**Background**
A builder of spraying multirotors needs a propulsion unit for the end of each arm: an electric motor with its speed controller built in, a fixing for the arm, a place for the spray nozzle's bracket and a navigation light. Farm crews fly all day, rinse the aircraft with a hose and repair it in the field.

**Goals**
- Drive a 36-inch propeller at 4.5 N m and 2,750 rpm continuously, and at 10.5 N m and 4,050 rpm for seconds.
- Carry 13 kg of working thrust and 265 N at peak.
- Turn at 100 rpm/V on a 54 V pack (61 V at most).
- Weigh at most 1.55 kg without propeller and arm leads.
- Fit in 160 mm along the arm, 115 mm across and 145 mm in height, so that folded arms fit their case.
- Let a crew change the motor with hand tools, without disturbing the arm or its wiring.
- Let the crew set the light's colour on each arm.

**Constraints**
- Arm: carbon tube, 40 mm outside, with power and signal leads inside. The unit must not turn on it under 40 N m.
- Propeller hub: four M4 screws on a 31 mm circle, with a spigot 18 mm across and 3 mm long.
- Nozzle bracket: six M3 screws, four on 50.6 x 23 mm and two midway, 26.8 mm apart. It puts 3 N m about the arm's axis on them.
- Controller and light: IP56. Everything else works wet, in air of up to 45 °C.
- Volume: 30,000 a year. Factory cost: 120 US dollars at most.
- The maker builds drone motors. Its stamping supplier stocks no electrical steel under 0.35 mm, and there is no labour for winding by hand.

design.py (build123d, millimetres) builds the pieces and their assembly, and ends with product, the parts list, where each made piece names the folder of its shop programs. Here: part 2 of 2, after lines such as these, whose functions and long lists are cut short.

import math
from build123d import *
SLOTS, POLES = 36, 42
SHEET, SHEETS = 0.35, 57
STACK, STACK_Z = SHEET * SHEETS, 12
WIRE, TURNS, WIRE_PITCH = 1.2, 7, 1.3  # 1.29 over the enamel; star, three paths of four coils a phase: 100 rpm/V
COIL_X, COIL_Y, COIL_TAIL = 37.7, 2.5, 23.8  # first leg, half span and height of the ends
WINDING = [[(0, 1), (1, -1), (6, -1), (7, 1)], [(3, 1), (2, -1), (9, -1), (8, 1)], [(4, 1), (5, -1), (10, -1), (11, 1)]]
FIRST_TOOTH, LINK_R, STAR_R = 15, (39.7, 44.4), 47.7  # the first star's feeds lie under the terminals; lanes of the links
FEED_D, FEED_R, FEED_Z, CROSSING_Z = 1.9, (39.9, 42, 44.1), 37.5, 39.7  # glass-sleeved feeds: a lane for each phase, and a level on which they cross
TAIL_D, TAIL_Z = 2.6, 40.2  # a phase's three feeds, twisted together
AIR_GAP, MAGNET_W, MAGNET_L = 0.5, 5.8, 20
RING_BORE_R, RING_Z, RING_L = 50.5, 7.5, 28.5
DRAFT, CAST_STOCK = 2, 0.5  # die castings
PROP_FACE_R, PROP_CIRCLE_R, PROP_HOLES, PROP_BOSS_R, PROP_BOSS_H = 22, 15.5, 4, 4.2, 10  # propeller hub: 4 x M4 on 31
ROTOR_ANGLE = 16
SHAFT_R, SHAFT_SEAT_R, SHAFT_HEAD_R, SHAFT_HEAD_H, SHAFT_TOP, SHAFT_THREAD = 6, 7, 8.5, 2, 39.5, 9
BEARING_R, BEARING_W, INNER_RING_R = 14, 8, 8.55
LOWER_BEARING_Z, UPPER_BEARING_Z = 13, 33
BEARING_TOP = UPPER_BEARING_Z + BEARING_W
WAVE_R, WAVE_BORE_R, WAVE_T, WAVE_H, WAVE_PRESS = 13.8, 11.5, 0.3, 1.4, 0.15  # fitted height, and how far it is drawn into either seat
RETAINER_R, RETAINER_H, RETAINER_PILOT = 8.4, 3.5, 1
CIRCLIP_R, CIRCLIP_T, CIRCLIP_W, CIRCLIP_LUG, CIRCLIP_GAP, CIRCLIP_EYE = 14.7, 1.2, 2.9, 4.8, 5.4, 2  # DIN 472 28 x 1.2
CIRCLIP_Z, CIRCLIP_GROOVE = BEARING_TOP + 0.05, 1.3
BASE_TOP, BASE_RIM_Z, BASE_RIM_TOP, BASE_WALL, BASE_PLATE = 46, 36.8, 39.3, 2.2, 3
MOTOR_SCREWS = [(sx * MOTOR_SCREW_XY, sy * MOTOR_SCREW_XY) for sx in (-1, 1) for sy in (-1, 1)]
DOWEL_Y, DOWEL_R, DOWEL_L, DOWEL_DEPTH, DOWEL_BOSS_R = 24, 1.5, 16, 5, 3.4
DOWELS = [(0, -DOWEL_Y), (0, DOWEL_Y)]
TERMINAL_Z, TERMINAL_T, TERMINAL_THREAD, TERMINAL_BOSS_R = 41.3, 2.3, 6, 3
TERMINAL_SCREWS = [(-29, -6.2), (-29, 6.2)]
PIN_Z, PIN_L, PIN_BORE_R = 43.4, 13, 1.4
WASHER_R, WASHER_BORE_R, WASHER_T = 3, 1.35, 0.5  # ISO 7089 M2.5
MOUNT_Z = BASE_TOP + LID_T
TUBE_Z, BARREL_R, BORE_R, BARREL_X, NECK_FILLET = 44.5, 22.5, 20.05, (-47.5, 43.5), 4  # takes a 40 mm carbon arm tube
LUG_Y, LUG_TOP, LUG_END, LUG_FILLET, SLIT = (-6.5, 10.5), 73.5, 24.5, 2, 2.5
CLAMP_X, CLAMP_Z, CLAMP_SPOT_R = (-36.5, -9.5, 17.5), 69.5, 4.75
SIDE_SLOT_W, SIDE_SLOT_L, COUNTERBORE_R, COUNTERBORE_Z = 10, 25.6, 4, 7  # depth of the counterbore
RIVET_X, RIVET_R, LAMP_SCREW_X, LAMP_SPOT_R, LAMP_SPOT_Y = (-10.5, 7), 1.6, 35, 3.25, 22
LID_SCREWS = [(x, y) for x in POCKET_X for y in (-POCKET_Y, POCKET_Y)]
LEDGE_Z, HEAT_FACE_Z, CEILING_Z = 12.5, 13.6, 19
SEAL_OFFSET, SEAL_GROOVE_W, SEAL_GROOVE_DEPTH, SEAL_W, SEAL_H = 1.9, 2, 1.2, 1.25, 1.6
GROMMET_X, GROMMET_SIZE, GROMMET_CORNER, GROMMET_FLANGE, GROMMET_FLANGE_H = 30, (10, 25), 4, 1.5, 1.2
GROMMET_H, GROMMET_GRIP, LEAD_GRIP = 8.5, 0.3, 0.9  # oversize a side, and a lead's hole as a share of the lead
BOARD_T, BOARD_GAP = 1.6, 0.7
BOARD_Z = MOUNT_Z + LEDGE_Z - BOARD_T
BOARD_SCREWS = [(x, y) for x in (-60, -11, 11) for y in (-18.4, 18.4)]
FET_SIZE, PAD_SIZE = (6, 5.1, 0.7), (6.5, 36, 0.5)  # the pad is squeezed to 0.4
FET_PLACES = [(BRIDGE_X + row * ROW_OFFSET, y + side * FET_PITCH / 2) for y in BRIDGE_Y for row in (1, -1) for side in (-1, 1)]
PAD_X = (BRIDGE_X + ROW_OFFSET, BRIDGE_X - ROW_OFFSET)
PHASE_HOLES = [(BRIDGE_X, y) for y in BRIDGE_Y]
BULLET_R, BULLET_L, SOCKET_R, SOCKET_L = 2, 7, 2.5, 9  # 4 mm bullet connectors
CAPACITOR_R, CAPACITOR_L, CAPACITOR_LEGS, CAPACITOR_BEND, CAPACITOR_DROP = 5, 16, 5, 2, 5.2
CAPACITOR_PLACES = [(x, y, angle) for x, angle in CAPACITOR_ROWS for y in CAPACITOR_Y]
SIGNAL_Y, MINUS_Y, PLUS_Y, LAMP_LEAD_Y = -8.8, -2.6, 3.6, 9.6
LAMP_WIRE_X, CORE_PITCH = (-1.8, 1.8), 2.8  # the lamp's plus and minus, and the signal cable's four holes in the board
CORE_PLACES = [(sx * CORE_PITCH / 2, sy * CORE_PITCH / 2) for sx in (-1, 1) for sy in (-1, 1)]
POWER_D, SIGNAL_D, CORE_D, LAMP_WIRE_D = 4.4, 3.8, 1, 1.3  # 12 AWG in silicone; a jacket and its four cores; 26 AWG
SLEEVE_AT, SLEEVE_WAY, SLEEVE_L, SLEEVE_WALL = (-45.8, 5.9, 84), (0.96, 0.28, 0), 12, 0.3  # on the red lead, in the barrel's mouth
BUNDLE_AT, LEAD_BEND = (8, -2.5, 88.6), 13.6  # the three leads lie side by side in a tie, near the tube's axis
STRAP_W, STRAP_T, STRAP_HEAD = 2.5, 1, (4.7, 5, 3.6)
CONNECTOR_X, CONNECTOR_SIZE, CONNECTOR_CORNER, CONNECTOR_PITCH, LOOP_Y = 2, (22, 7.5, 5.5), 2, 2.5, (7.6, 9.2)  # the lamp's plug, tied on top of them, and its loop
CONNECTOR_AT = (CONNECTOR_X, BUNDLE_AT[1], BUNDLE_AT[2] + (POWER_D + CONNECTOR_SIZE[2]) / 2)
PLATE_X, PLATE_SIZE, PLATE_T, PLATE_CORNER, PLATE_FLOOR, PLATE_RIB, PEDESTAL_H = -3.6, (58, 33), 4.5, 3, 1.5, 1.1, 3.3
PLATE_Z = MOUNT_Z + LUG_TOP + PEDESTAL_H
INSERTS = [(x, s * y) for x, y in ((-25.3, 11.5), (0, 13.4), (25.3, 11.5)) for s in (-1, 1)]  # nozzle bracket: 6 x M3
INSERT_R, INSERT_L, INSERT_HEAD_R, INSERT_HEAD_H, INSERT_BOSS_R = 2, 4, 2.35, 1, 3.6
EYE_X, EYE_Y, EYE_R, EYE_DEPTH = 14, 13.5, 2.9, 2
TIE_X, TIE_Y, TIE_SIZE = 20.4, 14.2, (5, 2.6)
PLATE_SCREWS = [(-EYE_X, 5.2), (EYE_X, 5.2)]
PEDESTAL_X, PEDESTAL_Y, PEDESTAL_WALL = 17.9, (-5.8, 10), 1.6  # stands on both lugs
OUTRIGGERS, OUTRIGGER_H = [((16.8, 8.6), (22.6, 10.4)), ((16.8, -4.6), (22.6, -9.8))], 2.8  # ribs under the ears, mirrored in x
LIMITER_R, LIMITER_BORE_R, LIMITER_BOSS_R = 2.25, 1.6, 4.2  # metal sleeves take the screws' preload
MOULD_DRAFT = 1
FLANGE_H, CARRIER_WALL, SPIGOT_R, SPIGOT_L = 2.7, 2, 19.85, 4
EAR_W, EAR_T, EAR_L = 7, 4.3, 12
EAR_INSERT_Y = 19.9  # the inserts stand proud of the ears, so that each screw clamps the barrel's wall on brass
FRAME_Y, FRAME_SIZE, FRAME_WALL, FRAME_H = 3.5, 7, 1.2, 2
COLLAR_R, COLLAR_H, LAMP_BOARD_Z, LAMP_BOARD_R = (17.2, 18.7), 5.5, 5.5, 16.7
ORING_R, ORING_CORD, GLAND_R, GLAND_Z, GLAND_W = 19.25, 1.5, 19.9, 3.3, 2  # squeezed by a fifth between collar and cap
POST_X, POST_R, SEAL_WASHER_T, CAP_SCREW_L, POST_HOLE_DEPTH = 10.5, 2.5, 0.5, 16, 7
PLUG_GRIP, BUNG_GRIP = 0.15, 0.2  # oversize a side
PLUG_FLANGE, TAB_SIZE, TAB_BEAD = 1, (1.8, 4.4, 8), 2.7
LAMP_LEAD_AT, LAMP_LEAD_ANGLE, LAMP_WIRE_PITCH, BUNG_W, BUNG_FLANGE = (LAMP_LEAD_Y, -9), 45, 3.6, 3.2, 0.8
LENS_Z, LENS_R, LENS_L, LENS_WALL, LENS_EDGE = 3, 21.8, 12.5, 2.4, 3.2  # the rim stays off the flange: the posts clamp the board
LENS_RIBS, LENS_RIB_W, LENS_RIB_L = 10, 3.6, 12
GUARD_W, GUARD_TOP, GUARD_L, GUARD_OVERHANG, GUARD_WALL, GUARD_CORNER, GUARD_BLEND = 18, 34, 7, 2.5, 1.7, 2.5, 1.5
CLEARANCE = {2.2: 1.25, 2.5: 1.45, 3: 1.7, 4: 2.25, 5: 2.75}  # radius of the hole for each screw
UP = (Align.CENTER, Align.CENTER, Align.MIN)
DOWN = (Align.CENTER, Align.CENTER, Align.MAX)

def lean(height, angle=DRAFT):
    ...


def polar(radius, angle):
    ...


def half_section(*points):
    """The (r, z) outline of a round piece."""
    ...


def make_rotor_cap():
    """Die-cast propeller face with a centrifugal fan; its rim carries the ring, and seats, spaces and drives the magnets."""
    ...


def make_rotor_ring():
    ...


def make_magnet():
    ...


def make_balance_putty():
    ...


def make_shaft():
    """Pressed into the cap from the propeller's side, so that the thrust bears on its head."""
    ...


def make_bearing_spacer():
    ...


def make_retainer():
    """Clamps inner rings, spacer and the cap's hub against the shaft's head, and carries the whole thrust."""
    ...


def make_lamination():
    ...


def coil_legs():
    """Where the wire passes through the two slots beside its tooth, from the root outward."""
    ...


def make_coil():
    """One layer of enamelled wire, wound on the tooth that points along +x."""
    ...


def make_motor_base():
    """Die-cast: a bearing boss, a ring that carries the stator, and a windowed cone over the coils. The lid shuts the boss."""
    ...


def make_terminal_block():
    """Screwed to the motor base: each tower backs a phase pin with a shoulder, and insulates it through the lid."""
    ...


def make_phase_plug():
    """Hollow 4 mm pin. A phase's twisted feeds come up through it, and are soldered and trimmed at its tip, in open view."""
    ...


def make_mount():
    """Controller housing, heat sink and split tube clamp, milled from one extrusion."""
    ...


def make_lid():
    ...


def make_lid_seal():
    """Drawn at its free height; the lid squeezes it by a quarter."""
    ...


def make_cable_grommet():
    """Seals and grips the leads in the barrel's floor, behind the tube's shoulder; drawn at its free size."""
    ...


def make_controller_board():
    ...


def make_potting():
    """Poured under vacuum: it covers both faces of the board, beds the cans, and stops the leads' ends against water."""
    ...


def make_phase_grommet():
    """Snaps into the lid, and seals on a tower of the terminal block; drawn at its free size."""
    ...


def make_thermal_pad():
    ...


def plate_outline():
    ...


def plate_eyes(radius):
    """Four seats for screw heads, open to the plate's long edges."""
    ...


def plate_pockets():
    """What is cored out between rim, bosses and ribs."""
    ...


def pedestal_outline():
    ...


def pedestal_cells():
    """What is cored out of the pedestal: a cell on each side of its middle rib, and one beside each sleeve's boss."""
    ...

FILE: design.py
def make_nozzle_plate():
    top = Plane.XY.offset(PLATE_T)
    with BuildPart() as plate:
        extrude(plate_outline(), amount=PLATE_T, taper=MOULD_DRAFT)
        extrude(pedestal_outline(), amount=-PEDESTAL_H, taper=MOULD_DRAFT)
        with BuildSketch():
            for (x0, y0), (x1, y1) in OUTRIGGERS:
                for s in (-1, 1):
                    SlotCenterPoint((s * (x0 + x1) / 2, (y0 + y1) / 2), (s * x1, y1), PEDESTAL_WALL)
        extrude(amount=-OUTRIGGER_H, taper=MOULD_DRAFT)
        extrude(pedestal_cells(), amount=-PEDESTAL_H, taper=-MOULD_DRAFT, mode=Mode.SUBTRACT)
        extrude(top * plate_pockets(), amount=PLATE_FLOOR - PLATE_T, mode=Mode.SUBTRACT)
        extrude(top * plate_eyes(EYE_R), amount=-EYE_DEPTH, mode=Mode.SUBTRACT)
        with BuildSketch(top):  # slots for cable ties
            with GridLocations(2 * TIE_X, 2 * TIE_Y, 2, 2):
                RectangleRounded(*TIE_SIZE, 1)
        extrude(amount=-PLATE_T, taper=MOULD_DRAFT, mode=Mode.SUBTRACT)
        with GridLocations(2 * EYE_X, 2 * EYE_Y, 2, 2):
            Cylinder(1.6, PLATE_T, align=UP, mode=Mode.SUBTRACT)
        with Locations(*[(x, y, PLATE_T) for x, y in INSERTS]):
            Cylinder(INSERT_R, PLATE_T, align=DOWN, mode=Mode.SUBTRACT)
            Cylinder(INSERT_HEAD_R, INSERT_HEAD_H, align=DOWN, mode=Mode.SUBTRACT)
        with Locations(*[(x, y, PLATE_FLOOR) for x, y in PLATE_SCREWS]):
            Cylinder(LIMITER_R, PLATE_FLOOR + PEDESTAL_H, align=DOWN, mode=Mode.SUBTRACT)
    return plate.part


# ================================================================ lamp
def make_lamp_carrier():
    """Plugs the barrel's outer end; carries the board and the cap's seal."""
    step, posts = GLAND_R - 0.2, [(-POST_X, 0), (POST_X, 0)]
    with BuildPart() as carrier:
        revolve(half_section((0, 0), (SPIGOT_R - CARRIER_WALL, 0), (SPIGOT_R - CARRIER_WALL + lean(SPIGOT_L, MOULD_DRAFT), -SPIGOT_L),
                             (SPIGOT_R - 0.6, -SPIGOT_L), (SPIGOT_R - lean(SPIGOT_L - 0.6, MOULD_DRAFT), 0.6 - SPIGOT_L), (SPIGOT_R, 0), (BARREL_R, 0),
                             (BARREL_R - lean(FLANGE_H, MOULD_DRAFT), FLANGE_H), (step, FLANGE_H), (step, GLAND_Z), (COLLAR_R[1], GLAND_Z),
                             (COLLAR_R[1], COLLAR_H - 0.3), (COLLAR_R[1] - 0.3, COLLAR_H), (COLLAR_R[0] + lean(COLLAR_H - CARRIER_WALL, MOULD_DRAFT), COLLAR_H),
                             (COLLAR_R[0], CARRIER_WALL), (0, CARRIER_WALL)), Axis.Z)
        with BuildSketch():  # ears for the radial screws
            Circle(SPIGOT_R - 0.02)
            Rectangle(2 * BARREL_R, EAR_W, mode=Mode.INTERSECT)
            Rectangle(2 * (SPIGOT_R - EAR_T), EAR_W, mode=Mode.SUBTRACT)
        extrude(amount=-EAR_L, taper=0.6)
        with Locations(*[Plane((s * SPIGOT_R, 0, LAMP_SCREW_X - BARREL_X[1]), z_dir=(s, 0, 0)) for s in (-1, 1)]):
            Cylinder(INSERT_R, EAR_T + 0.1, align=DOWN, mode=Mode.SUBTRACT)
        with BuildSketch():  # frame round the colour switch, and seats of the cap's screws
            with Locations((0, FRAME_Y)):
                RectangleRounded(FRAME_SIZE + 2 * FRAME_WALL, FRAME_SIZE + 2 * FRAME_WALL, 1)
            with Locations(*posts):
                Circle(POST_R)
        extrude(amount=-FRAME_H)
        with BuildSketch(Plane.XY.offset(CARRIER_WALL)):
            with Locations(*posts):
                Circle(POST_R)
        extrude(amount=LAMP_BOARD_Z - CARRIER_WALL, taper=MOULD_DRAFT)
        with BuildSketch(Plane.XY.offset(-FRAME_H)):
            with Locations(*posts):
                Circle(CLEARANCE[2.2])
            with Locations(LAMP_LEAD_AT):
                SlotCenterToCenter(LAMP_WIRE_PITCH, BUNG_W, rotation=LAMP_LEAD_ANGLE)
        extrude(amount=FRAME_H + LAMP_BOARD_Z, mode=Mode.SUBTRACT)
        with BuildSketch(Plane.XY.offset(-FRAME_H)):
            with Locations((0, FRAME_Y)):
                RectangleRounded(FRAME_SIZE, FRAME_SIZE, 0.6)
        extrude(amount=FRAME_H + CARRIER_WALL, mode=Mode.SUBTRACT)
    return carrier.part


def make_switch_plug():
    """Clear rubber bung over the colour switch, with a stop flange and a beaded tab under the barrel's window; drawn at its free size."""
    thick, wide, long = TAB_SIZE
    with BuildPart() as plug:
        with BuildSketch():
            RectangleRounded(FRAME_SIZE + 2 * PLUG_GRIP, FRAME_SIZE + 2 * PLUG_GRIP, 0.6 + PLUG_GRIP)
        extrude(amount=FRAME_H + 1)
        chamfer(plug.edges().group_by(Axis.Z)[-1], 0.5)
        with BuildSketch():
            RectangleRounded(FRAME_SIZE + 2 * PLUG_FLANGE, FRAME_SIZE + 2 * PLUG_FLANGE, 1)
        extrude(amount=-PLUG_FLANGE)
        with BuildSketch(Plane.XZ):
            with Locations((0, -PLUG_FLANGE)):
                Rectangle(thick, long - TAB_BEAD / 2, align=(Align.CENTER, Align.MAX))
            with Locations((0, TAB_BEAD / 2 - PLUG_FLANGE - long)):
                Circle(TAB_BEAD / 2)
        extrude(amount=wide / 2, both=True)
    return plug.part


def make_lamp_bung():
    """Seals the lamp's two wires in the carrier's wall; drawn at its free size."""
    with BuildPart() as bung:
        with BuildSketch():
            SlotCenterToCenter(LAMP_WIRE_PITCH, BUNG_W + 2 * BUNG_GRIP)
        extrude(amount=CARRIER_WALL + 1)
        chamfer(bung.edges().group_by(Axis.Z)[-1], 0.3)
        with BuildSketch():
            SlotCenterToCenter(LAMP_WIRE_PITCH, BUNG_W + 2 * BUNG_FLANGE)
        extrude(amount=-1)
        with GridLocations(LAMP_WIRE_PITCH, 0, 2, 1):
            Hole(LEAD_GRIP * LAMP_WIRE_D / 2)
    return bung.part


def lamp_wire_holes():
    """Plus and minus, on the lamp's board."""
    return [tuple(c + d for c, d in zip(LAMP_LEAD_AT, polar(side * LAMP_WIRE_PITCH / 2, LAMP_LEAD_ANGLE))) for side in (1, -1)]


def make_lamp_board():
    with BuildPart() as board:
        Cylinder(LAMP_BOARD_R, BOARD_T, align=UP)
        with Locations((-POST_X, 0), (POST_X, 0)):
            Cylinder(CLEARANCE[2.2], BOARD_T, align=UP, mode=Mode.SUBTRACT)
    return board.part


def guard_cells():
    with BuildSketch() as cells:
        Rectangle(GUARD_W - 2 * GUARD_WALL, GUARD_TOP - GUARD_WALL, align=(Align.CENTER, Align.MIN))
        fillet(cells.vertices().group_by(Axis.Y)[-1], GUARD_CORNER - GUARD_WALL)
        Rectangle(GUARD_WALL, 2 * GUARD_TOP, mode=Mode.SUBTRACT)
        Circle(LENS_R + 0.1, mode=Mode.SUBTRACT)
    return cells.sketch


def make_lamp_cap():
    """Clear ribbed lens, with a hollow fin that guards the nozzle plate."""
    inner, roof = COLLAR_R[1] + 0.3, LENS_L - LENS_WALL
    post_z, gland = LAMP_BOARD_Z + BOARD_T - LENS_Z, GLAND_Z + GLAND_W - LENS_Z
    with BuildPart() as cap:
        Cone(LENS_R, LENS_R - lean(LENS_L), LENS_L, align=UP)
        fillet(cap.edges().sort_by(Axis.Z)[-1], LENS_EDGE)
        with BuildPart() as ribs:
            Cone(BARREL_R, BARREL_R - lean(LENS_RIB_L), LENS_RIB_L, align=UP)
            fillet(ribs.edges().sort_by(Axis.Z)[-1], LENS_EDGE - 0.4)
            with BuildSketch():
                with PolarLocations(BARREL_R - 1, LENS_RIBS - 1, start_angle=90 + 360 / LENS_RIBS, angular_range=360 - 360 / LENS_RIBS):
                    Rectangle(5, LENS_RIB_W)
            extrude(amount=LENS_L, taper=DRAFT, mode=Mode.INTERSECT)
        with BuildPart() as fin:
            with BuildSketch() as guard:
                with Locations((0, inner - 2)):
                    Rectangle(GUARD_W, GUARD_TOP - inner + 2, align=(Align.CENTER, Align.MIN))
                fillet(guard.vertices().group_by(Axis.Y)[-1], GUARD_CORNER)
            extrude(amount=GUARD_L, taper=MOULD_DRAFT)
            fillet(fin.edges().group_by(Axis.Z)[-1].sort_by(Axis.Y)[1:], GUARD_BLEND)
        with BuildSketch():
            add(guard.sketch)
            Circle(BARREL_R + 0.2, mode=Mode.SUBTRACT)
            add(guard_cells(), mode=Mode.SUBTRACT)
        extrude(amount=-GUARD_OVERHANG)
        extrude(guard_cells(), amount=GUARD_L - GUARD_WALL, taper=MOULD_DRAFT, mode=Mode.SUBTRACT)
        with BuildPart(mode=Mode.SUBTRACT) as room:
            Cone(inner, inner - lean(roof), roof, align=UP)
            fillet(room.edges().sort_by(Axis.Z)[-1], LENS_EDGE - LENS_WALL)
        revolve(half_section((0, 0), (GLAND_R + 0.35, 0), (GLAND_R, 0.6), (GLAND_R, gland), (0, gland)), Axis.Z, mode=Mode.SUBTRACT)
        with Locations((-POST_X, 0, post_z), (POST_X, 0, post_z)):
            Cone(POST_R - 0.2, POST_R - 0.2 + lean(roof - post_z, MOULD_DRAFT), roof - post_z, align=UP)
            Cylinder(0.9, POST_HOLE_DEPTH, align=UP, mode=Mode.SUBTRACT)
    return cap.part


# ================================================================ bought parts
SOCKET = {2.5: (4.5, 2), 3: (5.5, 2.5), 4: (7, 3), 5: (8.5, 4)}  # ISO 4762: head, key
BUTTON = {2.5: (4.7, 1.4, 1.5), 3: (5.7, 1.65, 2)}  # ISO 7380: head, height, key


def screw(size, length, head, key, key_depth):
    """A shank down from z = 0 under the (r, z) outline of its head, with a hexagon socket."""
    top = head[-1][1]
    with BuildPart() as part:
        revolve(half_section((0, -length), (0.38 * size, -length), (size / 2, 0.12 * size - length), *head, (0, top)), Axis.Z)
        with BuildSketch(Plane.XY.offset(top)):
            RegularPolygon(key / 2, 6, major_radius=False)
        extrude(amount=-key_depth, mode=Mode.SUBTRACT)
    return part.part


def make_socket_screw(size, length):
    head, key = SOCKET[size]
    return screw(size, length, [(size / 2, 0), (head / 2, 0), (head / 2, 0.9 * size), (head / 2 - 0.1 * size, size)], key, 0.55 * size)


def make_button_screw(size, length):
    head, high, key = BUTTON[size]
    dome = [(head / 2 * r, high * z) for r, z in ((1, 0), (1, 0.15), (0.9, 0.42), (0.76, 0.67), (0.6, 0.87), (0.44, 1))]
    return screw(size, length, [(size / 2, 0), *dome], key, 0.65 * high)


def make_countersunk_screw(size, length):
    return screw(size, length, [(size / 2, -0.62 * size), (1.12 * size, 0)], 0.6 * size, 0.4 * size)


def make_cap_screw():
    with BuildPart() as part:
        revolve(half_section((0, -CAP_SCREW_L), (0.2, -CAP_SCREW_L), (1.1, 1.8 - CAP_SCREW_L), (1.1, 0), (2.1, 0), (2.1, 1), (1.4, 1.8), (0, 1.8)), Axis.Z)
        with Locations((0, 0, 1.8)):
            for angle in (0, 90):
                Box(2.2, 0.5, 1, rotation=(0, 0, angle), align=DOWN, mode=Mode.SUBTRACT)
    return part.part


def make_insert(headed):
    with BuildPart() as insert:
        Cylinder(INSERT_R, INSERT_L, align=DOWN)
        if headed:
            with BuildSketch():
                Polygon(*[polar(INSERT_HEAD_R - 0.2 * (k % 2), k * 9) for k in range(40)], align=None)
            extrude(amount=-INSERT_HEAD_H)
        Cylinder(1.5, INSERT_L, align=DOWN, mode=Mode.SUBTRACT)
    return insert.part


def make_dowel():
    with BuildPart() as dowel:
        Cylinder(DOWEL_R, DOWEL_L, align=UP)
        chamfer(dowel.edges().filter_by(GeomType.CIRCLE), 0.3)
    return dowel.part


def make_bearing_inner_ring():
    with BuildPart() as ring:
        Cylinder(INNER_RING_R, BEARING_W, align=UP)
        Cylinder(SHAFT_R, BEARING_W, align=UP, mode=Mode.SUBTRACT)
        chamfer(ring.edges().filter_by(GeomType.CIRCLE).filter_by(lambda e: e.radius == SHAFT_R), 0.3)
    return ring.part


def make_bearing_outer_ring():
    """With its balls, cage and two rubber seals."""
    lip, seal = INNER_RING_R + 0.05, 12
    with BuildPart() as ring:
        revolve(half_section((lip, 0.3), (seal, 0.3), (seal, 0), (BEARING_R - 0.3, 0), (BEARING_R, 0.3), (BEARING_R, BEARING_W - 0.3),
                             (BEARING_R - 0.3, BEARING_W), (seal, BEARING_W), (seal, BEARING_W - 0.3), (lip, BEARING_W - 0.3)), Axis.Z)
    return ring.part


def make_wave_washer():
    wave = (WAVE_H - WAVE_T) / 2 + WAVE_PRESS
    rims = [Edge.make_spline([(*polar(r, a), wave + wave * math.cos(math.radians(3 * a))) for a in range(0, 360, 10)], periodic=True) for r in (WAVE_BORE_R, WAVE_R)]
    with BuildPart() as washer:
        extrude(Face.make_surface_from_curves(*rims), amount=WAVE_T, dir=(0, 0, 1))
    return washer.part


def make_circlip():
    across = CIRCLIP_GAP / 2 + CIRCLIP_EYE
    with BuildPart() as circlip:
        with BuildSketch():
            Circle(CIRCLIP_R + CIRCLIP_W)
            with Locations((0, -0.2 * CIRCLIP_W)):
                Circle(CIRCLIP_R - 0.8 * CIRCLIP_W, mode=Mode.SUBTRACT)
            eyes = [(s * across, -math.sqrt((CIRCLIP_R - CIRCLIP_LUG / 2) ** 2 - across ** 2)) for s in (-1, 1)]
            with Locations(*eyes):
                Circle(CIRCLIP_LUG / 2 + 0.1)
                Circle(CIRCLIP_EYE / 2, mode=Mode.SUBTRACT)
            Circle(CIRCLIP_R, mode=Mode.INTERSECT)
            Rectangle(CIRCLIP_GAP, 2 * CIRCLIP_R, align=(Align.CENTER, Align.MAX), mode=Mode.SUBTRACT)
        extrude(amount=CIRCLIP_T)
    return circlip.part


def make_terminal_washer():
    with BuildPart() as washer:
        Cylinder(WASHER_R, WASHER_T, align=UP)
        Hole(WASHER_BORE_R)
    return washer.part


def make_plate_sleeve():
    with BuildPart() as sleeve:
        Cylinder(LIMITER_R, PLATE_FLOOR + PEDESTAL_H, align=DOWN)
        Hole(LIMITER_BORE_R)
    return sleeve.part


def make_lead_tie():
    """Drawn closed round the three leads, which lie along x at z = 0, and the lamp's connector on top of them."""
    wide, high = CONNECTOR_SIZE[1:]
    with BuildSketch(Plane.YZ) as bundle:
        SlotOverall(2 * POWER_D + SIGNAL_D, POWER_D)
        Rectangle(wide, (POWER_D + high) / 2, align=(Align.CENTER, Align.MIN))
        with Locations((0, (POWER_D + high) / 2)):
            RectangleRounded(wide, high, CONNECTOR_CORNER)
    with BuildPart() as tie:
        extrude(offset(bundle.sketch, STRAP_T, mode=Mode.PRIVATE), amount=STRAP_W / 2, both=True)
        with Locations((0, 0, -POWER_D / 2 - STRAP_T / 2)):
            Box(*STRAP_HEAD, align=DOWN)
        extrude(bundle.sketch, amount=STRAP_W, both=True, mode=Mode.SUBTRACT)
    return tie.part


def make_lamp_seal():
    with BuildPart() as seal:
        Torus(ORING_R, ORING_CORD / 2)
    return seal.part


def make_sealing_washer():
    """Drawn at its free height; the screw squeezes it by a fifth."""
    with BuildPart() as washer:
        Cylinder(2.25, SEAL_WASHER_T, align=DOWN)
        Hole(1.1)
    return washer.part


def make_lead_sleeve():
    with BuildPart() as sleeve:
        Cylinder(POWER_D / 2 + SLEEVE_WALL, SLEEVE_L, align=UP)
        Cylinder(POWER_D / 2, SLEEVE_L, align=UP, mode=Mode.SUBTRACT)
    return sleeve.part


def make_phase_socket():
    """Hangs under the board (z = 0), its tail soldered through."""
    with BuildPart() as socket:
        revolve(half_section((0, BOARD_T + 1), (1.45, BOARD_T + 1), (1.45, 0), (1.9, 0), (1.9, -0.6), (SOCKET_R, -0.6), (SOCKET_R, -SOCKET_L), (BULLET_R + 0.2, -SOCKET_L),
                             (BULLET_R, 0.4 - SOCKET_L), (BULLET_R, BULLET_L + 0.6 - SOCKET_L), (0, BULLET_L + 0.6 - SOCKET_L)), Axis.Z)
    return socket.part


def make_lamp_connector():
    """Both halves, mated and latched, along +x."""
    long, wide, high = CONNECTOR_SIZE
    with BuildPart() as connector:
        with BuildSketch(Plane.YZ):
            RectangleRounded(wide, high, CONNECTOR_CORNER)
        extrude(amount=0.65 * long)
        with BuildSketch(Plane.YZ):
            RectangleRounded(wide - 1.4, high - 1.4, 1.3)
        extrude(amount=long)
        with Locations((0.65 * long, 0, high / 2 - 0.7)):
            Box(8, 2.4, 1.5, align=UP)
        with BuildSketch(Plane.YZ):
            with GridLocations(CONNECTOR_PITCH, 0, 2, 1):
                Circle(LAMP_WIRE_D / 2)
        extrude(amount=long, mode=Mode.SUBTRACT)
    return connector.part


def make_mosfet():
    with BuildPart() as mosfet:
        Box(*FET_SIZE, align=UP)
    return mosfet.part


def make_bulk_capacitor():
    """Lies along +x under the board (z = 0), its legs bent up to it at the origin."""
    with BuildPart() as capacitor:
        with Locations(Plane((CAPACITOR_BEND, 0, -CAPACITOR_DROP), z_dir=(1, 0, 0))):
            Cylinder(CAPACITOR_R, CAPACITOR_L, align=UP)
        fillet(capacitor.edges().filter_by(GeomType.CIRCLE), 0.6)
        for side in (-1, 1):
            y = side * CAPACITOR_LEGS / 2
            with BuildLine() as leg:
                FilletPolyline((0, y, 0), (0, y, -CAPACITOR_DROP), (CAPACITOR_BEND + 1, y, -CAPACITOR_DROP), radius=1)
            with BuildSketch(Plane((0, y, 0))):
                Circle(0.3)
            sweep(path=leg.wire())
    return capacitor.part


# ================================================================ leads
RED = "#c8372d plastic"


def lead(size, finish, *points):
    """A cable on the fixed body through (x, y, z) or (x, y, z, heading); a missing heading follows the neighbours."""
    through = []
    for k, point in enumerate(points):
        way = Vector(point[3]) if len(point) > 3 else Vector(points[min(k + 1, len(points) - 1)][:3]) - Vector(points[max(k - 1, 0)][:3])
        through.append(["frame", list(point[:3]), list(way.normalized())])
    return {"d": size, "finish": finish, "through": through}


def arm_lead(size, finish, y, start, tied, *outside):
    """Up from that height through the grommet, through the tie at that place, and inboard along the barrel."""
    up, back, (x, middle, z) = (0, 0, 1), (-1, 0, 0), BUNDLE_AT
    return lead(size, finish, (GROMMET_X, y, start, up), (GROMMET_X, y, z - LEAD_BEND, up), (x + STRAP_W, middle + tied, z, back), (x - STRAP_W, middle + tied, z, back), *outside)


def signal_core(finish, x, y):
    """From its hole in the board to the jacket's end, in the potting."""
    up, gather = (0, 0, 1), 1.1 * CORE_D / CORE_PITCH
    return lead(CORE_D, finish, (GROMMET_X + x, SIGNAL_Y + y, BOARD_Z + BOARD_T, up), (GROMMET_X + gather * x, SIGNAL_Y + gather * y, MOUNT_Z + CEILING_Z - 1, up))


def lamp_wire(finish, offset, run, side, hole):
    """Up from the board through the grommet, round a loop into its connector, and through the bung to the lamp's board."""
    up, back, out = (0, 0, 1), (-1, 0, 0), (1, 0, 0)
    x, y, z = CONNECTOR_AT[0], CONNECTOR_AT[1] + side * CONNECTOR_PITCH / 2, CONNECTOR_AT[2]
    foot, loop, lamp_y, lamp_z = (GROMMET_X + offset, LAMP_LEAD_Y), (run - y) / 2, hole[0], MOUNT_Z + TUBE_Z + hole[1]
    return lead(LAMP_WIRE_D, finish, (*foot, BOARD_Z + BOARD_T, up), (*foot, z - LEAD_BEND, up), (foot[0] - LEAD_BEND, run, z, back), (x - 1, run, z, back),
                (x - 1 - loop, y + loop, z, (0, -1, 0)), (x - 1, y, z, out), (x + CONNECTOR_SIZE[0], y, z, out),
                (BARREL_X[1] - 1, lamp_y, lamp_z, out), (BARREL_X[1] + LAMP_BOARD_Z, lamp_y, lamp_z, out))


def coil_end(tooth, outer):
    """Radius, angle and height of a coil's inner or outer end."""
    x, y = coil_legs()[-outer]
    return math.hypot(x, y), tooth * 360 / SLOTS + math.degrees(math.atan2(y, x)), STACK_Z + COIL_TAIL


def over_the_coils(size, finish, *stations):
    """A wire through (radius, angle, z) stations, which follows the stator's curve between them."""
    points = [stations[0]]
    for a, b in zip(stations, stations[1:]):
        steps = max(math.ceil(abs(b[1] - a[1]) / 8), 1)
        points += [[u + (v - u) * k / steps for u, v in zip(a, b)] for k in range(1, steps + 1)]
    places = [Vector(*polar(radius, angle), z) for radius, angle, z in points]
    ways = [(b - a).normalized() for a, b in zip(places, places[1:])]
    return lead(size, finish, *[(*place, before + after) for place, before, after in zip(places, ways[:1] + ways, ways + ways[-1:])])


def coil_link(a, b):
    """From a coil's end to the next coil; a link from the inside to the outside runs on a spiral of its own."""
    spiral = [(LINK_R[0], a[1] + 5, a[2]), (LINK_R[1], b[1] - 5, b[2])] if b[0] > a[0] + 1 else []
    return over_the_coils(WIRE, "copper", a, *spiral, b)


def phase_feed(pin, lane, end):
    """From under a phase's pin down into its lane, and over the lanes inside it to a coil's inner end."""
    radius, start = math.hypot(*pin), math.degrees(math.atan2(pin[1], pin[0])) % 360
    turn = (end[1] - start + 180) % 360 - 180
    way, stop = math.copysign(1, turn), start + turn
    if abs(turn) < 30:
        return over_the_coils(FEED_D, "black rubber", (radius, start, TAIL_Z), (end[0] + 0.6, start, CROSSING_Z), (end[0], start + turn / 2, FEED_Z + 0.5), (end[0], stop, end[2]))
    if lane == FEED_R[0]:
        leave = [(lane + 0.5, start + 4.5 * way, CROSSING_Z), (lane, start + 10 * way, FEED_Z), (lane, start + 15 * way, FEED_Z)]
        arrive = [(lane, stop - 13 * way, FEED_Z), (lane, stop - 8 * way, FEED_Z), (end[0] + 0.3, stop - 2.5 * way, FEED_Z - 0.3)]
    else:
        leave = [(lane, start + 7 * way, FEED_Z), (lane, start + 12 * way, FEED_Z)]
        crossed = [(inner, CROSSING_Z) for inner in FEED_R if inner < lane]
        hop = [(end[0] + 0.1, CROSSING_Z - 1), *crossed, (lane - 0.4, CROSSING_Z - 0.7), (lane, FEED_Z), (lane, FEED_Z)]
        arrive = [(r, stop - 3.5 * k * way, z) for k, (r, z) in enumerate(hop, 1)][::-1]
    return over_the_coils(FEED_D, "black rubber", (radius, start, TAIL_Z), *leave, *arrive, (end[0], stop, end[2]))

def winding_links():
    """Each third of the stator is a star of its own; sleeved feeds join the three in parallel. All are laced down and varnished."""
    links = []
    for first in range(FIRST_TOOTH, FIRST_TOOTH + SLOTS, SLOTS // 3):
        paths = [[coil_end(first + tooth, outer) for tooth, sense in path for outer in ((0, 1) if sense > 0 else (1, 0))] for path in WINDING]
        for pin, lane, ends in zip(PHASE_HOLES[::-1], FEED_R, paths):
            links += [phase_feed(pin, lane, ends[0]), *[coil_link(a, b) for a, b in zip(ends[1::2], ends[2::2])]]
        a, b, c = (ends[-1] for ends in paths)
        links += [coil_link(a, b), over_the_coils(WIRE, "copper", b, (STAR_R, b[1] + 7, b[2]), (STAR_R, c[1] - 7, c[2]), c)]
    return links


def leads():
    up, along, board = (0, 0, 1), -Vector(SLEEVE_WAY), BOARD_Z + BOARD_T
    return [
        arm_lead(POWER_D, RED, PLUS_Y, board, (POWER_D + SIGNAL_D) / 2, (-15, 7.5, 86), (*(Vector(SLEEVE_AT) - along * SLEEVE_L), along), (*SLEEVE_AT, along),
                 (-67.5, -0.4, 84), (-92, -2.4, 84), (-125, -9.5, 84)),
        arm_lead(POWER_D, "black rubber", MINUS_Y, board, (SIGNAL_D - POWER_D) / 2, (-20, 1.5, 81), (-44, -0.5, 78.5), (-58, -7.5, 78), (-70, -12.5, 80), (-95, -15, 84), (-125, -16.5, 84)),
        arm_lead(SIGNAL_D, "black rubber", SIGNAL_Y, MOUNT_Z + CEILING_Z - 1, -POWER_D, (-20, -5, 86.5), (-44.5, -1.5, 84.5), (-59, -3.5, 83), (-70, -6, 81), (-94, -10, 78), (-125, -10.5, 78)),
        *[signal_core(finish, *place) for finish, place in zip(("black rubber", "white plastic", "yellow plastic", "green plastic"), CORE_PLACES)],
        *[lamp_wire(*wire) for wire in zip((RED, "black rubber"), LAMP_WIRE_X, LOOP_Y, (1, -1), lamp_wire_holes())],
        *[lead(TAIL_D, "copper", (x, y, TAIL_Z, up), (x, y, PIN_Z + PIN_L, up)) for x, y in PHASE_HOLES],
        *winding_links(),
    ]


if __name__ == "__main__":
    rotor = Rot(0, 0, ROTOR_ANGLE)
    on_mount = Pos(0, 0, MOUNT_Z)
    on_board = Pos(0, 0, BOARD_Z)
    on_plate = Pos(PLATE_X, 0, PLATE_Z)
    lamp = Plane((BARREL_X[1], 0, MOUNT_Z + TUBE_Z), x_dir=(0, 1, 0), z_dir=(1, 0, 0)).location
    flip = Rot(180, 0, 0)
    bearings = [Pos(0, 0, LOWER_BEARING_Z), Pos(0, 0, UPPER_BEARING_Z)]
    sides = [Plane((LAMP_SCREW_X, 0, MOUNT_Z + TUBE_Z), z_dir=(0, s, 0)).location for s in (-1, 1)]
    magnet, lamination, coil, mosfet, capacitor = make_magnet(), make_lamination(), make_coil(), make_mosfet(), make_bulk_capacitor()
    inner_ring, outer_ring, dowel, pad, phase_grommet = make_bearing_inner_ring(), make_bearing_outer_ring(), make_dowel(), make_thermal_pad(), make_phase_grommet()
    motor_screw, clamp_screw, plate_screw = make_socket_screw(4, 16), make_socket_screw(5, 16), make_socket_screw(3, 10)
    small_screw, board_screw, terminal_screw, cap_screw = make_button_screw(3, 6), make_button_screw(2.5, 6), make_button_screw(2.5, 8), make_cap_screw()
    plate_insert, lamp_insert, sealing_washer = make_insert(headed=True), make_insert(headed=False), make_sealing_washer()
    phase_socket, phase_plug, terminal_washer, plate_sleeve = make_phase_socket(), make_phase_plug(), make_terminal_washer(), make_plate_sleeve()

    assembly = Compound(children=[
        on_mount * make_mount(),  # Mount-1
        rotor * make_rotor_cap(),  # Rotor cap-1
        Pos(0, 0, RING_Z) * make_rotor_ring(),  # Rotor ring-1
        *[rotor * Rot(0, 0, k * 360 / POLES) * Pos(0, 0, STACK_Z) * magnet for k in range(0, POLES, 2)],  # Magnet
        *[rotor * Rot(0, 0, k * 360 / POLES) * Pos(0, 0, STACK_Z) * magnet for k in range(1, POLES, 2)],  # South magnet
        rotor * Rot(0, 0, 90) * Pos(0, 0, STACK_Z + MAGNET_L + 0.3) * make_balance_putty(),  # Balance putty-1
        rotor * make_shaft(),  # Shaft-1
        *[place * inner_ring for place in bearings],  # Bearing inner ring
        *[place * outer_ring for place in bearings],  # Bearing outer ring
        Pos(0, 0, LOWER_BEARING_Z + BEARING_W) * make_bearing_spacer(),  # Bearing spacer-1
        Pos(0, 0, LOWER_BEARING_Z + BEARING_W - WAVE_PRESS) * make_wave_washer(),  # Wave washer-1
        Pos(0, 0, BEARING_TOP) * make_retainer(),  # Retainer-1
        Pos(0, 0, BEARING_TOP + RETAINER_H - 0.05) * make_countersunk_screw(5, 12),  # Retainer screw-1
        Pos(0, 0, 0) * make_motor_base(),  # Motor base-1
        *[Pos(0, 0, STACK_Z + k * SHEET) * lamination for k in range(SHEETS)],  # Lamination
        *[Rot(0, 0, k * 360 / SLOTS) * Pos(0, 0, STACK_Z) * coil for k in range(SLOTS)],  # Coil
        Pos(0, 0, CIRCLIP_Z) * make_circlip(),  # Circlip-1
        Pos(0, 0, TERMINAL_Z) * make_terminal_block(),  # Terminal block-1
        *[Pos(x, y, TERMINAL_Z + TERMINAL_T) * terminal_washer for x, y in TERMINAL_SCREWS],  # Terminal washer
        *[Pos(x, y, TERMINAL_Z + TERMINAL_T + WASHER_T) * terminal_screw for x, y in TERMINAL_SCREWS],  # Terminal screw
        *[Pos(x, y, PIN_Z) * phase_plug for x, y in PHASE_HOLES],  # Phase plug
        *[on_mount * Pos(x, y, DOWEL_DEPTH - DOWEL_L) * dowel for x, y in DOWELS],  # Dowel
        *[on_mount * Pos(x, y, COUNTERBORE_Z) * motor_screw for x, y in MOTOR_SCREWS],  # Motor screw
        Pos(0, 0, BASE_TOP) * make_lid(),  # Lid-1
        on_mount * Pos(0, 0, SEAL_GROOVE_DEPTH - SEAL_H) * make_lid_seal(),  # Lid seal-1
        *[Pos(x, y, BASE_TOP) * flip * small_screw for x, y in LID_SCREWS],  # Lid screw
        *[on_mount * Pos(x, y) * phase_grommet for x, y in PHASE_HOLES],  # Phase grommet
        on_board * make_controller_board(),  # Controller board-1
        *[on_board * Pos(x, y, BOARD_T) * mosfet for x, y in FET_PLACES],  # MOSFET
        *[on_board * Pos(x, y) * Rot(0, 0, angle) * capacitor for x, y, angle in CAPACITOR_PLACES],  # Bulk capacitor
        *[on_board * Pos(x, y) * phase_socket for x, y in PHASE_HOLES],  # Phase socket
        *[on_mount * Pos(x, 0, HEAT_FACE_Z - PAD_SIZE[2]) * pad for x in PAD_X],  # Thermal pad
        *[on_board * Pos(x, y) * flip * board_screw for x, y in BOARD_SCREWS],  # Board screw
        on_mount * make_potting(),  # Potting-1
        on_mount * Pos(GROMMET_X, 0, CEILING_Z) * make_cable_grommet(),  # Cable grommet-1
        Plane(SLEEVE_AT, z_dir=SLEEVE_WAY).location * make_lead_sleeve(),  # Lead sleeve-1
        Pos(*CONNECTOR_AT) * make_lamp_connector(),  # Lamp connector-1
        Pos(*BUNDLE_AT) * make_lead_tie(),  # Lead tie-1
        *[on_mount * Pos(x, LUG_Y[0], CLAMP_Z) * Rot(90, 0, 0) * clamp_screw for x in CLAMP_X],  # Clamp screw
        on_plate * make_nozzle_plate(),  # Nozzle plate-1
        *[on_plate * Pos(x, y, PLATE_T) * plate_insert for x, y in INSERTS],  # Plate insert
        *[on_plate * Pos(x, y, PLATE_FLOOR) * plate_sleeve for x, y in PLATE_SCREWS],  # Plate sleeve
        *[on_plate * Pos(x, y, PLATE_FLOOR) * plate_screw for x, y in PLATE_SCREWS],  # Plate screw
        lamp * make_lamp_carrier(),  # Lamp carrier-1
        *[side * Pos(0, 0, EAR_INSERT_Y) * lamp_insert for side in sides],  # Lamp insert
        *[side * Pos(0, 0, LAMP_SPOT_Y) * small_screw for side in sides],  # Lamp screw
        lamp * Pos(0, FRAME_Y, -FRAME_H) * make_switch_plug(),  # Switch plug-1
        lamp * Pos(*LAMP_LEAD_AT) * Rot(0, 0, LAMP_LEAD_ANGLE) * make_lamp_bung(),  # Lamp bung-1
        lamp * Pos(0, 0, LAMP_BOARD_Z) * make_lamp_board(),  # Lamp board-1
        lamp * Pos(0, 0, GLAND_Z + GLAND_W / 2) * make_lamp_seal(),  # Lamp seal-1
        lamp * Pos(0, 0, LENS_Z) * make_lamp_cap(),  # Lamp cap-1
        *[lamp * Pos(x, 0, -FRAME_H) * sealing_washer for x in (-POST_X, POST_X)],  # Sealing washer
        *[lamp * Pos(x, 0, -FRAME_H - 0.8 * SEAL_WASHER_T) * flip * cap_screw for x in (-POST_X, POST_X)],  # Cap screw
    ])

    def copies(name, count):
        return [f"{name}-{k + 1}" for k in range(count)]

    def made(name, material, finish, **more):
        return {name: {"folder": name.lower().replace(" ", "_"), "material": material, "finish": finish, **more}}

    def put(names, way, travel):
        return {"put": [names] if isinstance(names, str) else names, "from": way, "travel": travel}

    ABOVE, BELOW, OUTBOARD, INBOARD, NEAR, FAR = [0, 0, 1], [0, 0, -1], [1, 0, 0], [-1, 0, 0], [0, -1, 0], [0, 1, 0]
    BLACK, ANODISED = "#26282c paint", "#26282c anodised"
    laminations, coils = copies("Lamination", SHEETS), copies("Coil", SLOTS)
    north, south = copies("Magnet", POLES // 2), copies("South magnet", POLES // 2)
    mosfets, capacitors = copies("MOSFET", len(FET_PLACES)), copies("Bulk capacitor", len(CAPACITOR_PLACES))
    sockets, plugs = copies("Phase socket", len(PHASE_HOLES)), copies("Phase plug", len(PHASE_HOLES))

    product = {
        "name": "Arm-end propulsion unit for a spraying multirotor: 9620 outrunner, 100 rpm/V, with its controller, 40 mm tube clamp and lamp",
        "yearly": 30000,
        "pieces": {
            **made("Mount", "aluminium 6063-T6", ANODISED),
            **made("Rotor cap", "aluminium A380", BLACK),
            **made("Rotor ring", "mild steel S235", "#3a3c40 paint"),
            **made("Shaft", "stainless steel 420", "stainless steel"),
            **made("Bearing spacer", "stainless steel 303", "stainless steel"),
            **made("Retainer", "stainless steel 420", "stainless steel"),
            **made("Motor base", "aluminium A380", BLACK),
            **made("Lamination", "electrical steel M270-35A", "#2c4a3c paint"),  # the bonded core is epoxy coated as one, in the slots and over the teeth's ends
            **made("Coil", "copper", "copper"),  # class H enamelled wire; four coils are wound from one length
            **made("Terminal block", "PPS-GF40", "black plastic"),
            **made("Phase plug", "brass C360", "gold"),
            **made("Phase grommet", "silicone", "black rubber"),
            **made("Lid", "aluminium 5052-H32", ANODISED),
            **made("Lid seal", "silicone", "#b5482f plastic"),
            **made("Controller board", "FR4", "green"),
            **made("Thermal pad", "silicone", "#7f9fc8 plastic"),  # insulating, ceramic-filled gap sheet of 6 W/m K
            **made("Cable grommet", "silicone", "black rubber"),
            **made("Nozzle plate", "PA6-GF30", "#26282c plastic"),
            **made("Lamp carrier", "ASA", "#ecead6 plastic"),
            **made("Switch plug", "silicone", "clear"),
            **made("Lamp bung", "silicone", "black rubber"),
            **made("Lamp board", "FR4", "white"),
            **made("Lamp cap", "PC", "clear"),
            "Magnet": {"bought": "neodymium arc magnet N45SH 20 x 5.8 x 2, north pole inward, nickel plated", "material": "neodymium", "finish": "nickel", "grams": 1.75},
            "South magnet": {"bought": "neodymium arc magnet N45SH 20 x 5.8 x 2, south pole inward, marked, nickel plated", "material": "neodymium", "finish": "nickel", "grams": 1.75},
            "Balance putty": {"bought": "two-part epoxy balancing putty", "material": "epoxy", "finish": "blue plastic", "grams": 0.06},
            # ordered as 6001-2RS C3: two rubber seals, and the larger play that a bearing pressed on both rings needs
            "Bearing inner ring": {"bought": "BEARING 6001", "grams": 7},
            "Bearing outer ring": {"bought": "BEARING 6001", "grams": 15},
            "Circlip": {"bought": "bore circlip DIN 472 28 x 1.2, groove 29.4 x 1.3", "material": "spring steel", "finish": "blackened spring steel", "grams": 1.8},
            "Wave washer": {"bought": "wave spring washer for bearing 6001, 27.6 x 23 x 0.3, free height 2.6, 40 N at 1.4", "material": "spring steel", "finish": "bright steel", "grams": 0.43, "flexible": True},
            "Retainer screw": {"bought": "ISO10642 M5x12"},
            "Terminal screw": {"bought": "ISO7380 M2.5x8", "finish": "stainless steel"},
            "Terminal washer": {"bought": "ISO7089 M2.5", "finish": "stainless steel"},  # captive on its screw
            "Dowel": {"bought": "ISO2338 3x16"},
            "Motor screw": {"bought": "ISO4762 M4x16", "finish": "blackened steel"},
            "Lid screw": {"bought": "ISO7380 M3x6", "finish": "blackened steel"},
            "MOSFET": {"bought": "MOSFET BSC040N10NS5SC, 100 V 4 mOhm, cooled through its metal top (0.9 K/W), loses 8.3 W at full throttle", "material": "epoxy", "finish": "black plastic", "grams": 0.1},
            "Bulk capacitor": {"bought": "conductive-polymer hybrid capacitor 100 uF 80 V, 10 x 16, 15 mOhm, ripple 4 A rms, 125 C", "material": "aluminium", "finish": "#1c2a55 plastic", "grams": 1.9},
            "Phase socket": {"bought": "4 mm bullet socket with a sprung louvre band, closed end and board tail, gold plated, 90 A", "material": "brass", "finish": "brass", "grams": 0.75},
            "Potting": {"bought": "two-part thermally conductive silicone potting compound, 0.8 W/m K", "material": "silicone", "finish": "grey rubber", "grams": 63},
            "Board screw": {"bought": "ISO7380 M2.5x6"},
            "Lead sleeve": {"bought": "heat-shrink sleeve 6.4/3.2 x 12", "material": "rubber", "finish": "black rubber", "grams": 0.06, "flexible": True},
            "Lamp connector": {"bought": "sealed, keyed 2-pole wire-to-wire connector, 2.5 pitch, 3 A, mated 22 x 7.5 x 5.5", "material": "PA6", "finish": "black plastic", "grams": 0.8},
            "Lead tie": {"bought": "cable tie, nylon band 2.5 x 1 x 100, 80 N", "material": "pa66", "finish": "black plastic", "grams": 0.3, "flexible": True},
            "Clamp screw": {"bought": "ISO4762 M5x16", "finish": "blackened steel"},
            "Plate insert": {"bought": "knurled heat-set insert M3 x 4, head 4.7", "material": "brass", "finish": "brass", "grams": 0.22,
                             "threads": [{"male": False, "d": 3, "pitch": 0.5, "from": [0, 0, 0], "to": [0, 0, -INSERT_L]}]},
            "Plate sleeve": {"bought": "knurled compression limiter for M3, 4.5 x 3.2 x 4.8", "material": "steel", "finish": "blackened steel", "grams": 0.3},
            "Plate screw": {"bought": "ISO4762 M3x10", "finish": "blackened steel"},
            "Lamp insert": {"bought": "INSERT M3x4"},
            "Lamp screw": {"bought": "ISO7380 M3x6", "finish": "stainless steel"},
            "Lamp seal": {"bought": "ORING 37x1.5"},
            "Sealing washer": {"bought": "EPDM sealing washer 2.2 x 4.5 x 0.5", "material": "rubber", "finish": "black rubber", "grams": 0.01},
            "Cap screw": {"bought": "TAPPING 2.2x16", "finish": "stainless steel"},
        },
        "bodies": {
            "frame": ["Mount-1"],
            "rotor": ["Rotor cap-1", "Rotor ring-1", *north, *south, "Balance putty-1", "Shaft-1", *copies("Bearing inner ring", 2), "Bearing spacer-1", "Retainer-1", "Retainer screw-1"],
        },
        # Every machine screw has a locking patch, and is tightened: retainer 3 N m, motor 2.5, clamp 1.4 (on the tube), lid and plate 0.6, terminal block 0.15, the rest 0.3.
        "joins": [
            ["Shaft-1", "Rotor cap-1", "press"],
            ["Rotor ring-1", "Rotor cap-1", "press"],  # with retaining compound
            *[[name, "Rotor ring-1", "glue"] for name in [*north, *south, "Balance putty-1"]],
            *[[name, "Shaft-1", "press"] for name in copies("Bearing inner ring", 2)],
            ["Bearing outer ring-2", "Motor base-1", "press"],
            ["Circlip-1", "Motor base-1", "snap"],
            *[[a, b, "glue"] for a, b in zip(laminations, laminations[1:])],  # bonding varnish
            *[[name, "Motor base-1", "glue"] for name in laminations[::14]],
            *[[name, laminations[SHEETS // 2], "linked"] for name in coils],  # each is wound tight on a tooth of the whole core and varnished
            *[[name, "Terminal block-1", "glue"] for name in plugs],  # epoxy, which also seals the towers' bores
            *[[name, "Mount-1", "press"] for name in copies("Dowel", 2)],
            *[[name, "Controller board-1", "solder"] for name in mosfets + capacitors + sockets],
            *[[plug, socket, "press"] for plug, socket in zip(plugs, sockets)],  # gripped by the sockets' louvre bands
            *[[name, "Mount-1", "glue"] for name in copies("Thermal pad", 2)],  # self-adhesive
            ["Cable grommet-1", "Mount-1", "press"],
            ["Lead tie-1", "Lamp connector-1", "tie"],
            *[[name, "Nozzle plate-1", "press"] for name in copies("Plate insert", 6) + copies("Plate sleeve", 2)],  # knurled, and melted in with a hot tip
            *[[name, "Lamp carrier-1", "press"] for name in copies("Lamp insert", 2)],  # knurled, and melted in with a hot tip
            ["Switch plug-1", "Lamp carrier-1", "press"],
            ["Lamp bung-1", "Lamp carrier-1", "press"],
        ],
        "joints": [{"name": "rotor", "type": "hinge", "on": "frame", "moves": "rotor", "at": [0, 0, UPPER_BEARING_Z], "axis": [0, 0, -1]}],
        "drives": [{"joint": "rotor", "by": [laminations[SHEETS // 2], "Rotor ring-1"], "rated": 4.5, "peak": 10.5, "speed": 4050 * 6}],
        "tools": [{"on": "Rotor cap-1", "at": [0, 0, 0], "payload_kg": 13}],  # not a weight on the cap, but the share of the aircraft that its propeller lifts
        # Rails: 54 V pack (61 V at most; 27 A hovering, 94 A for seconds at full throttle) by the red and black 12 AWG leads to J1 and J2,
        #   with a surge diode; the pack's fuse and cell protection belong to the airframe;
        #   twelve hybrid capacitors of 4 A share the ripple: 2 A each in hover, 3.7 A at full throttle;
        #   12 V 0.4 A from the step-down U5 for gate drivers and lamp; 3.3 V 60 mA from U6 for the controller U4 and the amplifiers U7 to U9.
        # Motor: bridge Q1 to Q12 (two 100 V transistors a switch), drivers U1 to U3, by the sockets J3 to J5, the terminal block's pins and nine feeds.
        #   At full throttle a transistor loses 8.3 W through 0.9 K/W of package and 3.3 K/W of pad: 35 K over the housing.
        # Sensors, all on the board: a shunt in each leg, a divider on the pack, an NTC thermistor by the bridge. No encoder, brake or fan motor.
        # Throttle, speed and data: four cores soldered through J8 to J11, isolated by the optocouplers U10 to U12; their ground doesn't meet the pack's.
        # Lamp: 12 V 0.1 A through the resettable fuse F1, two wires soldered through J7, and a sealed connector.
        # Stop: there is no button; the bridge is cut 0.25 s after the throttle pulse is lost.
        # The three arm leads run on through the tube to the airframe's plugs, a metre in all; they are drawn to about 80 beyond the barrel
        "cables": leads(),
        "order": [
            {"put": ["Motor base-1"]},
            {"group": "wound core", "steps": [{"put": laminations[:1]}, *[put(name, ABOVE, 5) for name in laminations[1:]], {"put": coils, "in_place": "wound"}]},
            put("@wound core", BELOW, 30),  # the three twisted tails come up through the wide window
            # the block is slipped over the tails and screwed down; then they are soldered at the pins' tips
            {"group": "terminals", "steps": [{"put": ["Terminal block-1"]}, put(plugs, ABOVE, 10)]},
            put("@terminals", ABOVE, 20),
            put(copies("Terminal washer", 2), ABOVE, 10),
            put(copies("Terminal screw", 2), ABOVE, 15),
            put(["Bearing inner ring-2", "Bearing outer ring-2"], ABOVE, 20),
            put("Circlip-1", ABOVE, 10),
            put("Wave washer-1", BELOW, 20),  # stuck in its seat with grease
            {"group": "bell", "steps": [
                {"put": ["Rotor cap-1"]},
                put("Shaft-1", BELOW, 40),
                put("Rotor ring-1", ABOVE, 35),
                put(north, ABOVE, 30),  # into every second gap of the comb
                put(south, ABOVE, 30),
                put("Balance putty-1", ABOVE, 10),  # the bell is spun on its shaft and balanced to G6.3; place and amount differ from bell to bell
                put(["Bearing inner ring-1", "Bearing outer ring-1"], ABOVE, 35),
                put("Bearing spacer-1", ABOVE, 25)]},
            put("@bell", BELOW, 40),  # in a guide, against a tube that backs the upper inner ring from above
            put("Retainer-1", ABOVE, 12),
            put("Retainer screw-1", ABOVE, 20),
            {"group": "controller", "steps": [
                {"put": ["Mount-1"]},
                put(copies("Dowel", 2), BELOW, 15),
                put(copies("Thermal pad", 2), BELOW, 20),
                # the leads are threaded through the grommet and soldered through the board on the bench, and tested; their free ends go through the barrel's floor first
                {"group": "board", "steps": [{"put": ["Controller board-1"]}, put(mosfets, ABOVE, 5), put(capacitors, BELOW, 5), put(sockets, BELOW, 5)]},
                put("Cable grommet-1", BELOW, 30),
                put("@board", BELOW, 30),
                put(copies("Board screw", len(BOARD_SCREWS)), BELOW, 22),
                {"put": ["Potting-1"], "in_place": "poured"},
                put("Lid seal-1", BELOW, 5),
                {"group": "lid", "steps": [{"put": ["Lid-1"]}, put(copies("Phase grommet", 3), ABOVE, 6)]},
                put("@lid", BELOW, 15),
                put(copies("Lid screw", 4), BELOW, 10)]},
            put("@controller", ABOVE, 15),
            put(copies("Motor screw", 4), ABOVE, 80),
            put("Lead sleeve-1", INBOARD, 45),
            put("Lamp connector-1", OUTBOARD, 45),
            {"put": ["Lead tie-1"], "in_place": "tied"},
            {"group": "lamp", "steps": [
                {"put": ["Lamp carrier-1"]},
                put("Lamp insert-1", NEAR, 10), put("Lamp insert-2", FAR, 10),
                put("Lamp bung-1", INBOARD, 15),
                put("Lamp board-1", OUTBOARD, 8),
                put("Lamp seal-1", OUTBOARD, 10),
                put("Lamp cap-1", OUTBOARD, 12),
                put(copies("Sealing washer", 2), INBOARD, 14),
                put(copies("Cap screw", 2), INBOARD, 26),
                put("Switch plug-1", INBOARD, 15)]},
            put("@lamp", OUTBOARD, 20),
            put("Lamp screw-1", NEAR, 15), put("Lamp screw-2", FAR, 15),
            put(copies("Clamp screw", 3), NEAR, 35),
            {"group": "plate", "steps": [{"put": ["Nozzle plate-1"]}, put(copies("Plate insert", 6), ABOVE, 8), put(copies("Plate sleeve", 2), BELOW, 8)]},
            put("@plate", ABOVE, 10),
            put(copies("Plate screw", 2), ABOVE, 15),
        ],
        "show": [{"light": True, "seconds": 0.5}, {"move": {"rotor": 180}, "seconds": 2}, {"move": {"rotor": 1440}, "seconds": 3.5, "steady": True}],
        "carries": [{"on": ["Rotor cap-1"], "newtons": 265, "way": BELOW}],  # peak thrust
        "stands": False, "mounted": ["Mount-1"], "part_of": "spraying multirotor",
        "spec": {"grams": 1370, "volts": 54, "ip": 56, "mates": [["Rotor cap-1", f"PCD {2 * PROP_CIRCLE_R:g}"]]},
    }
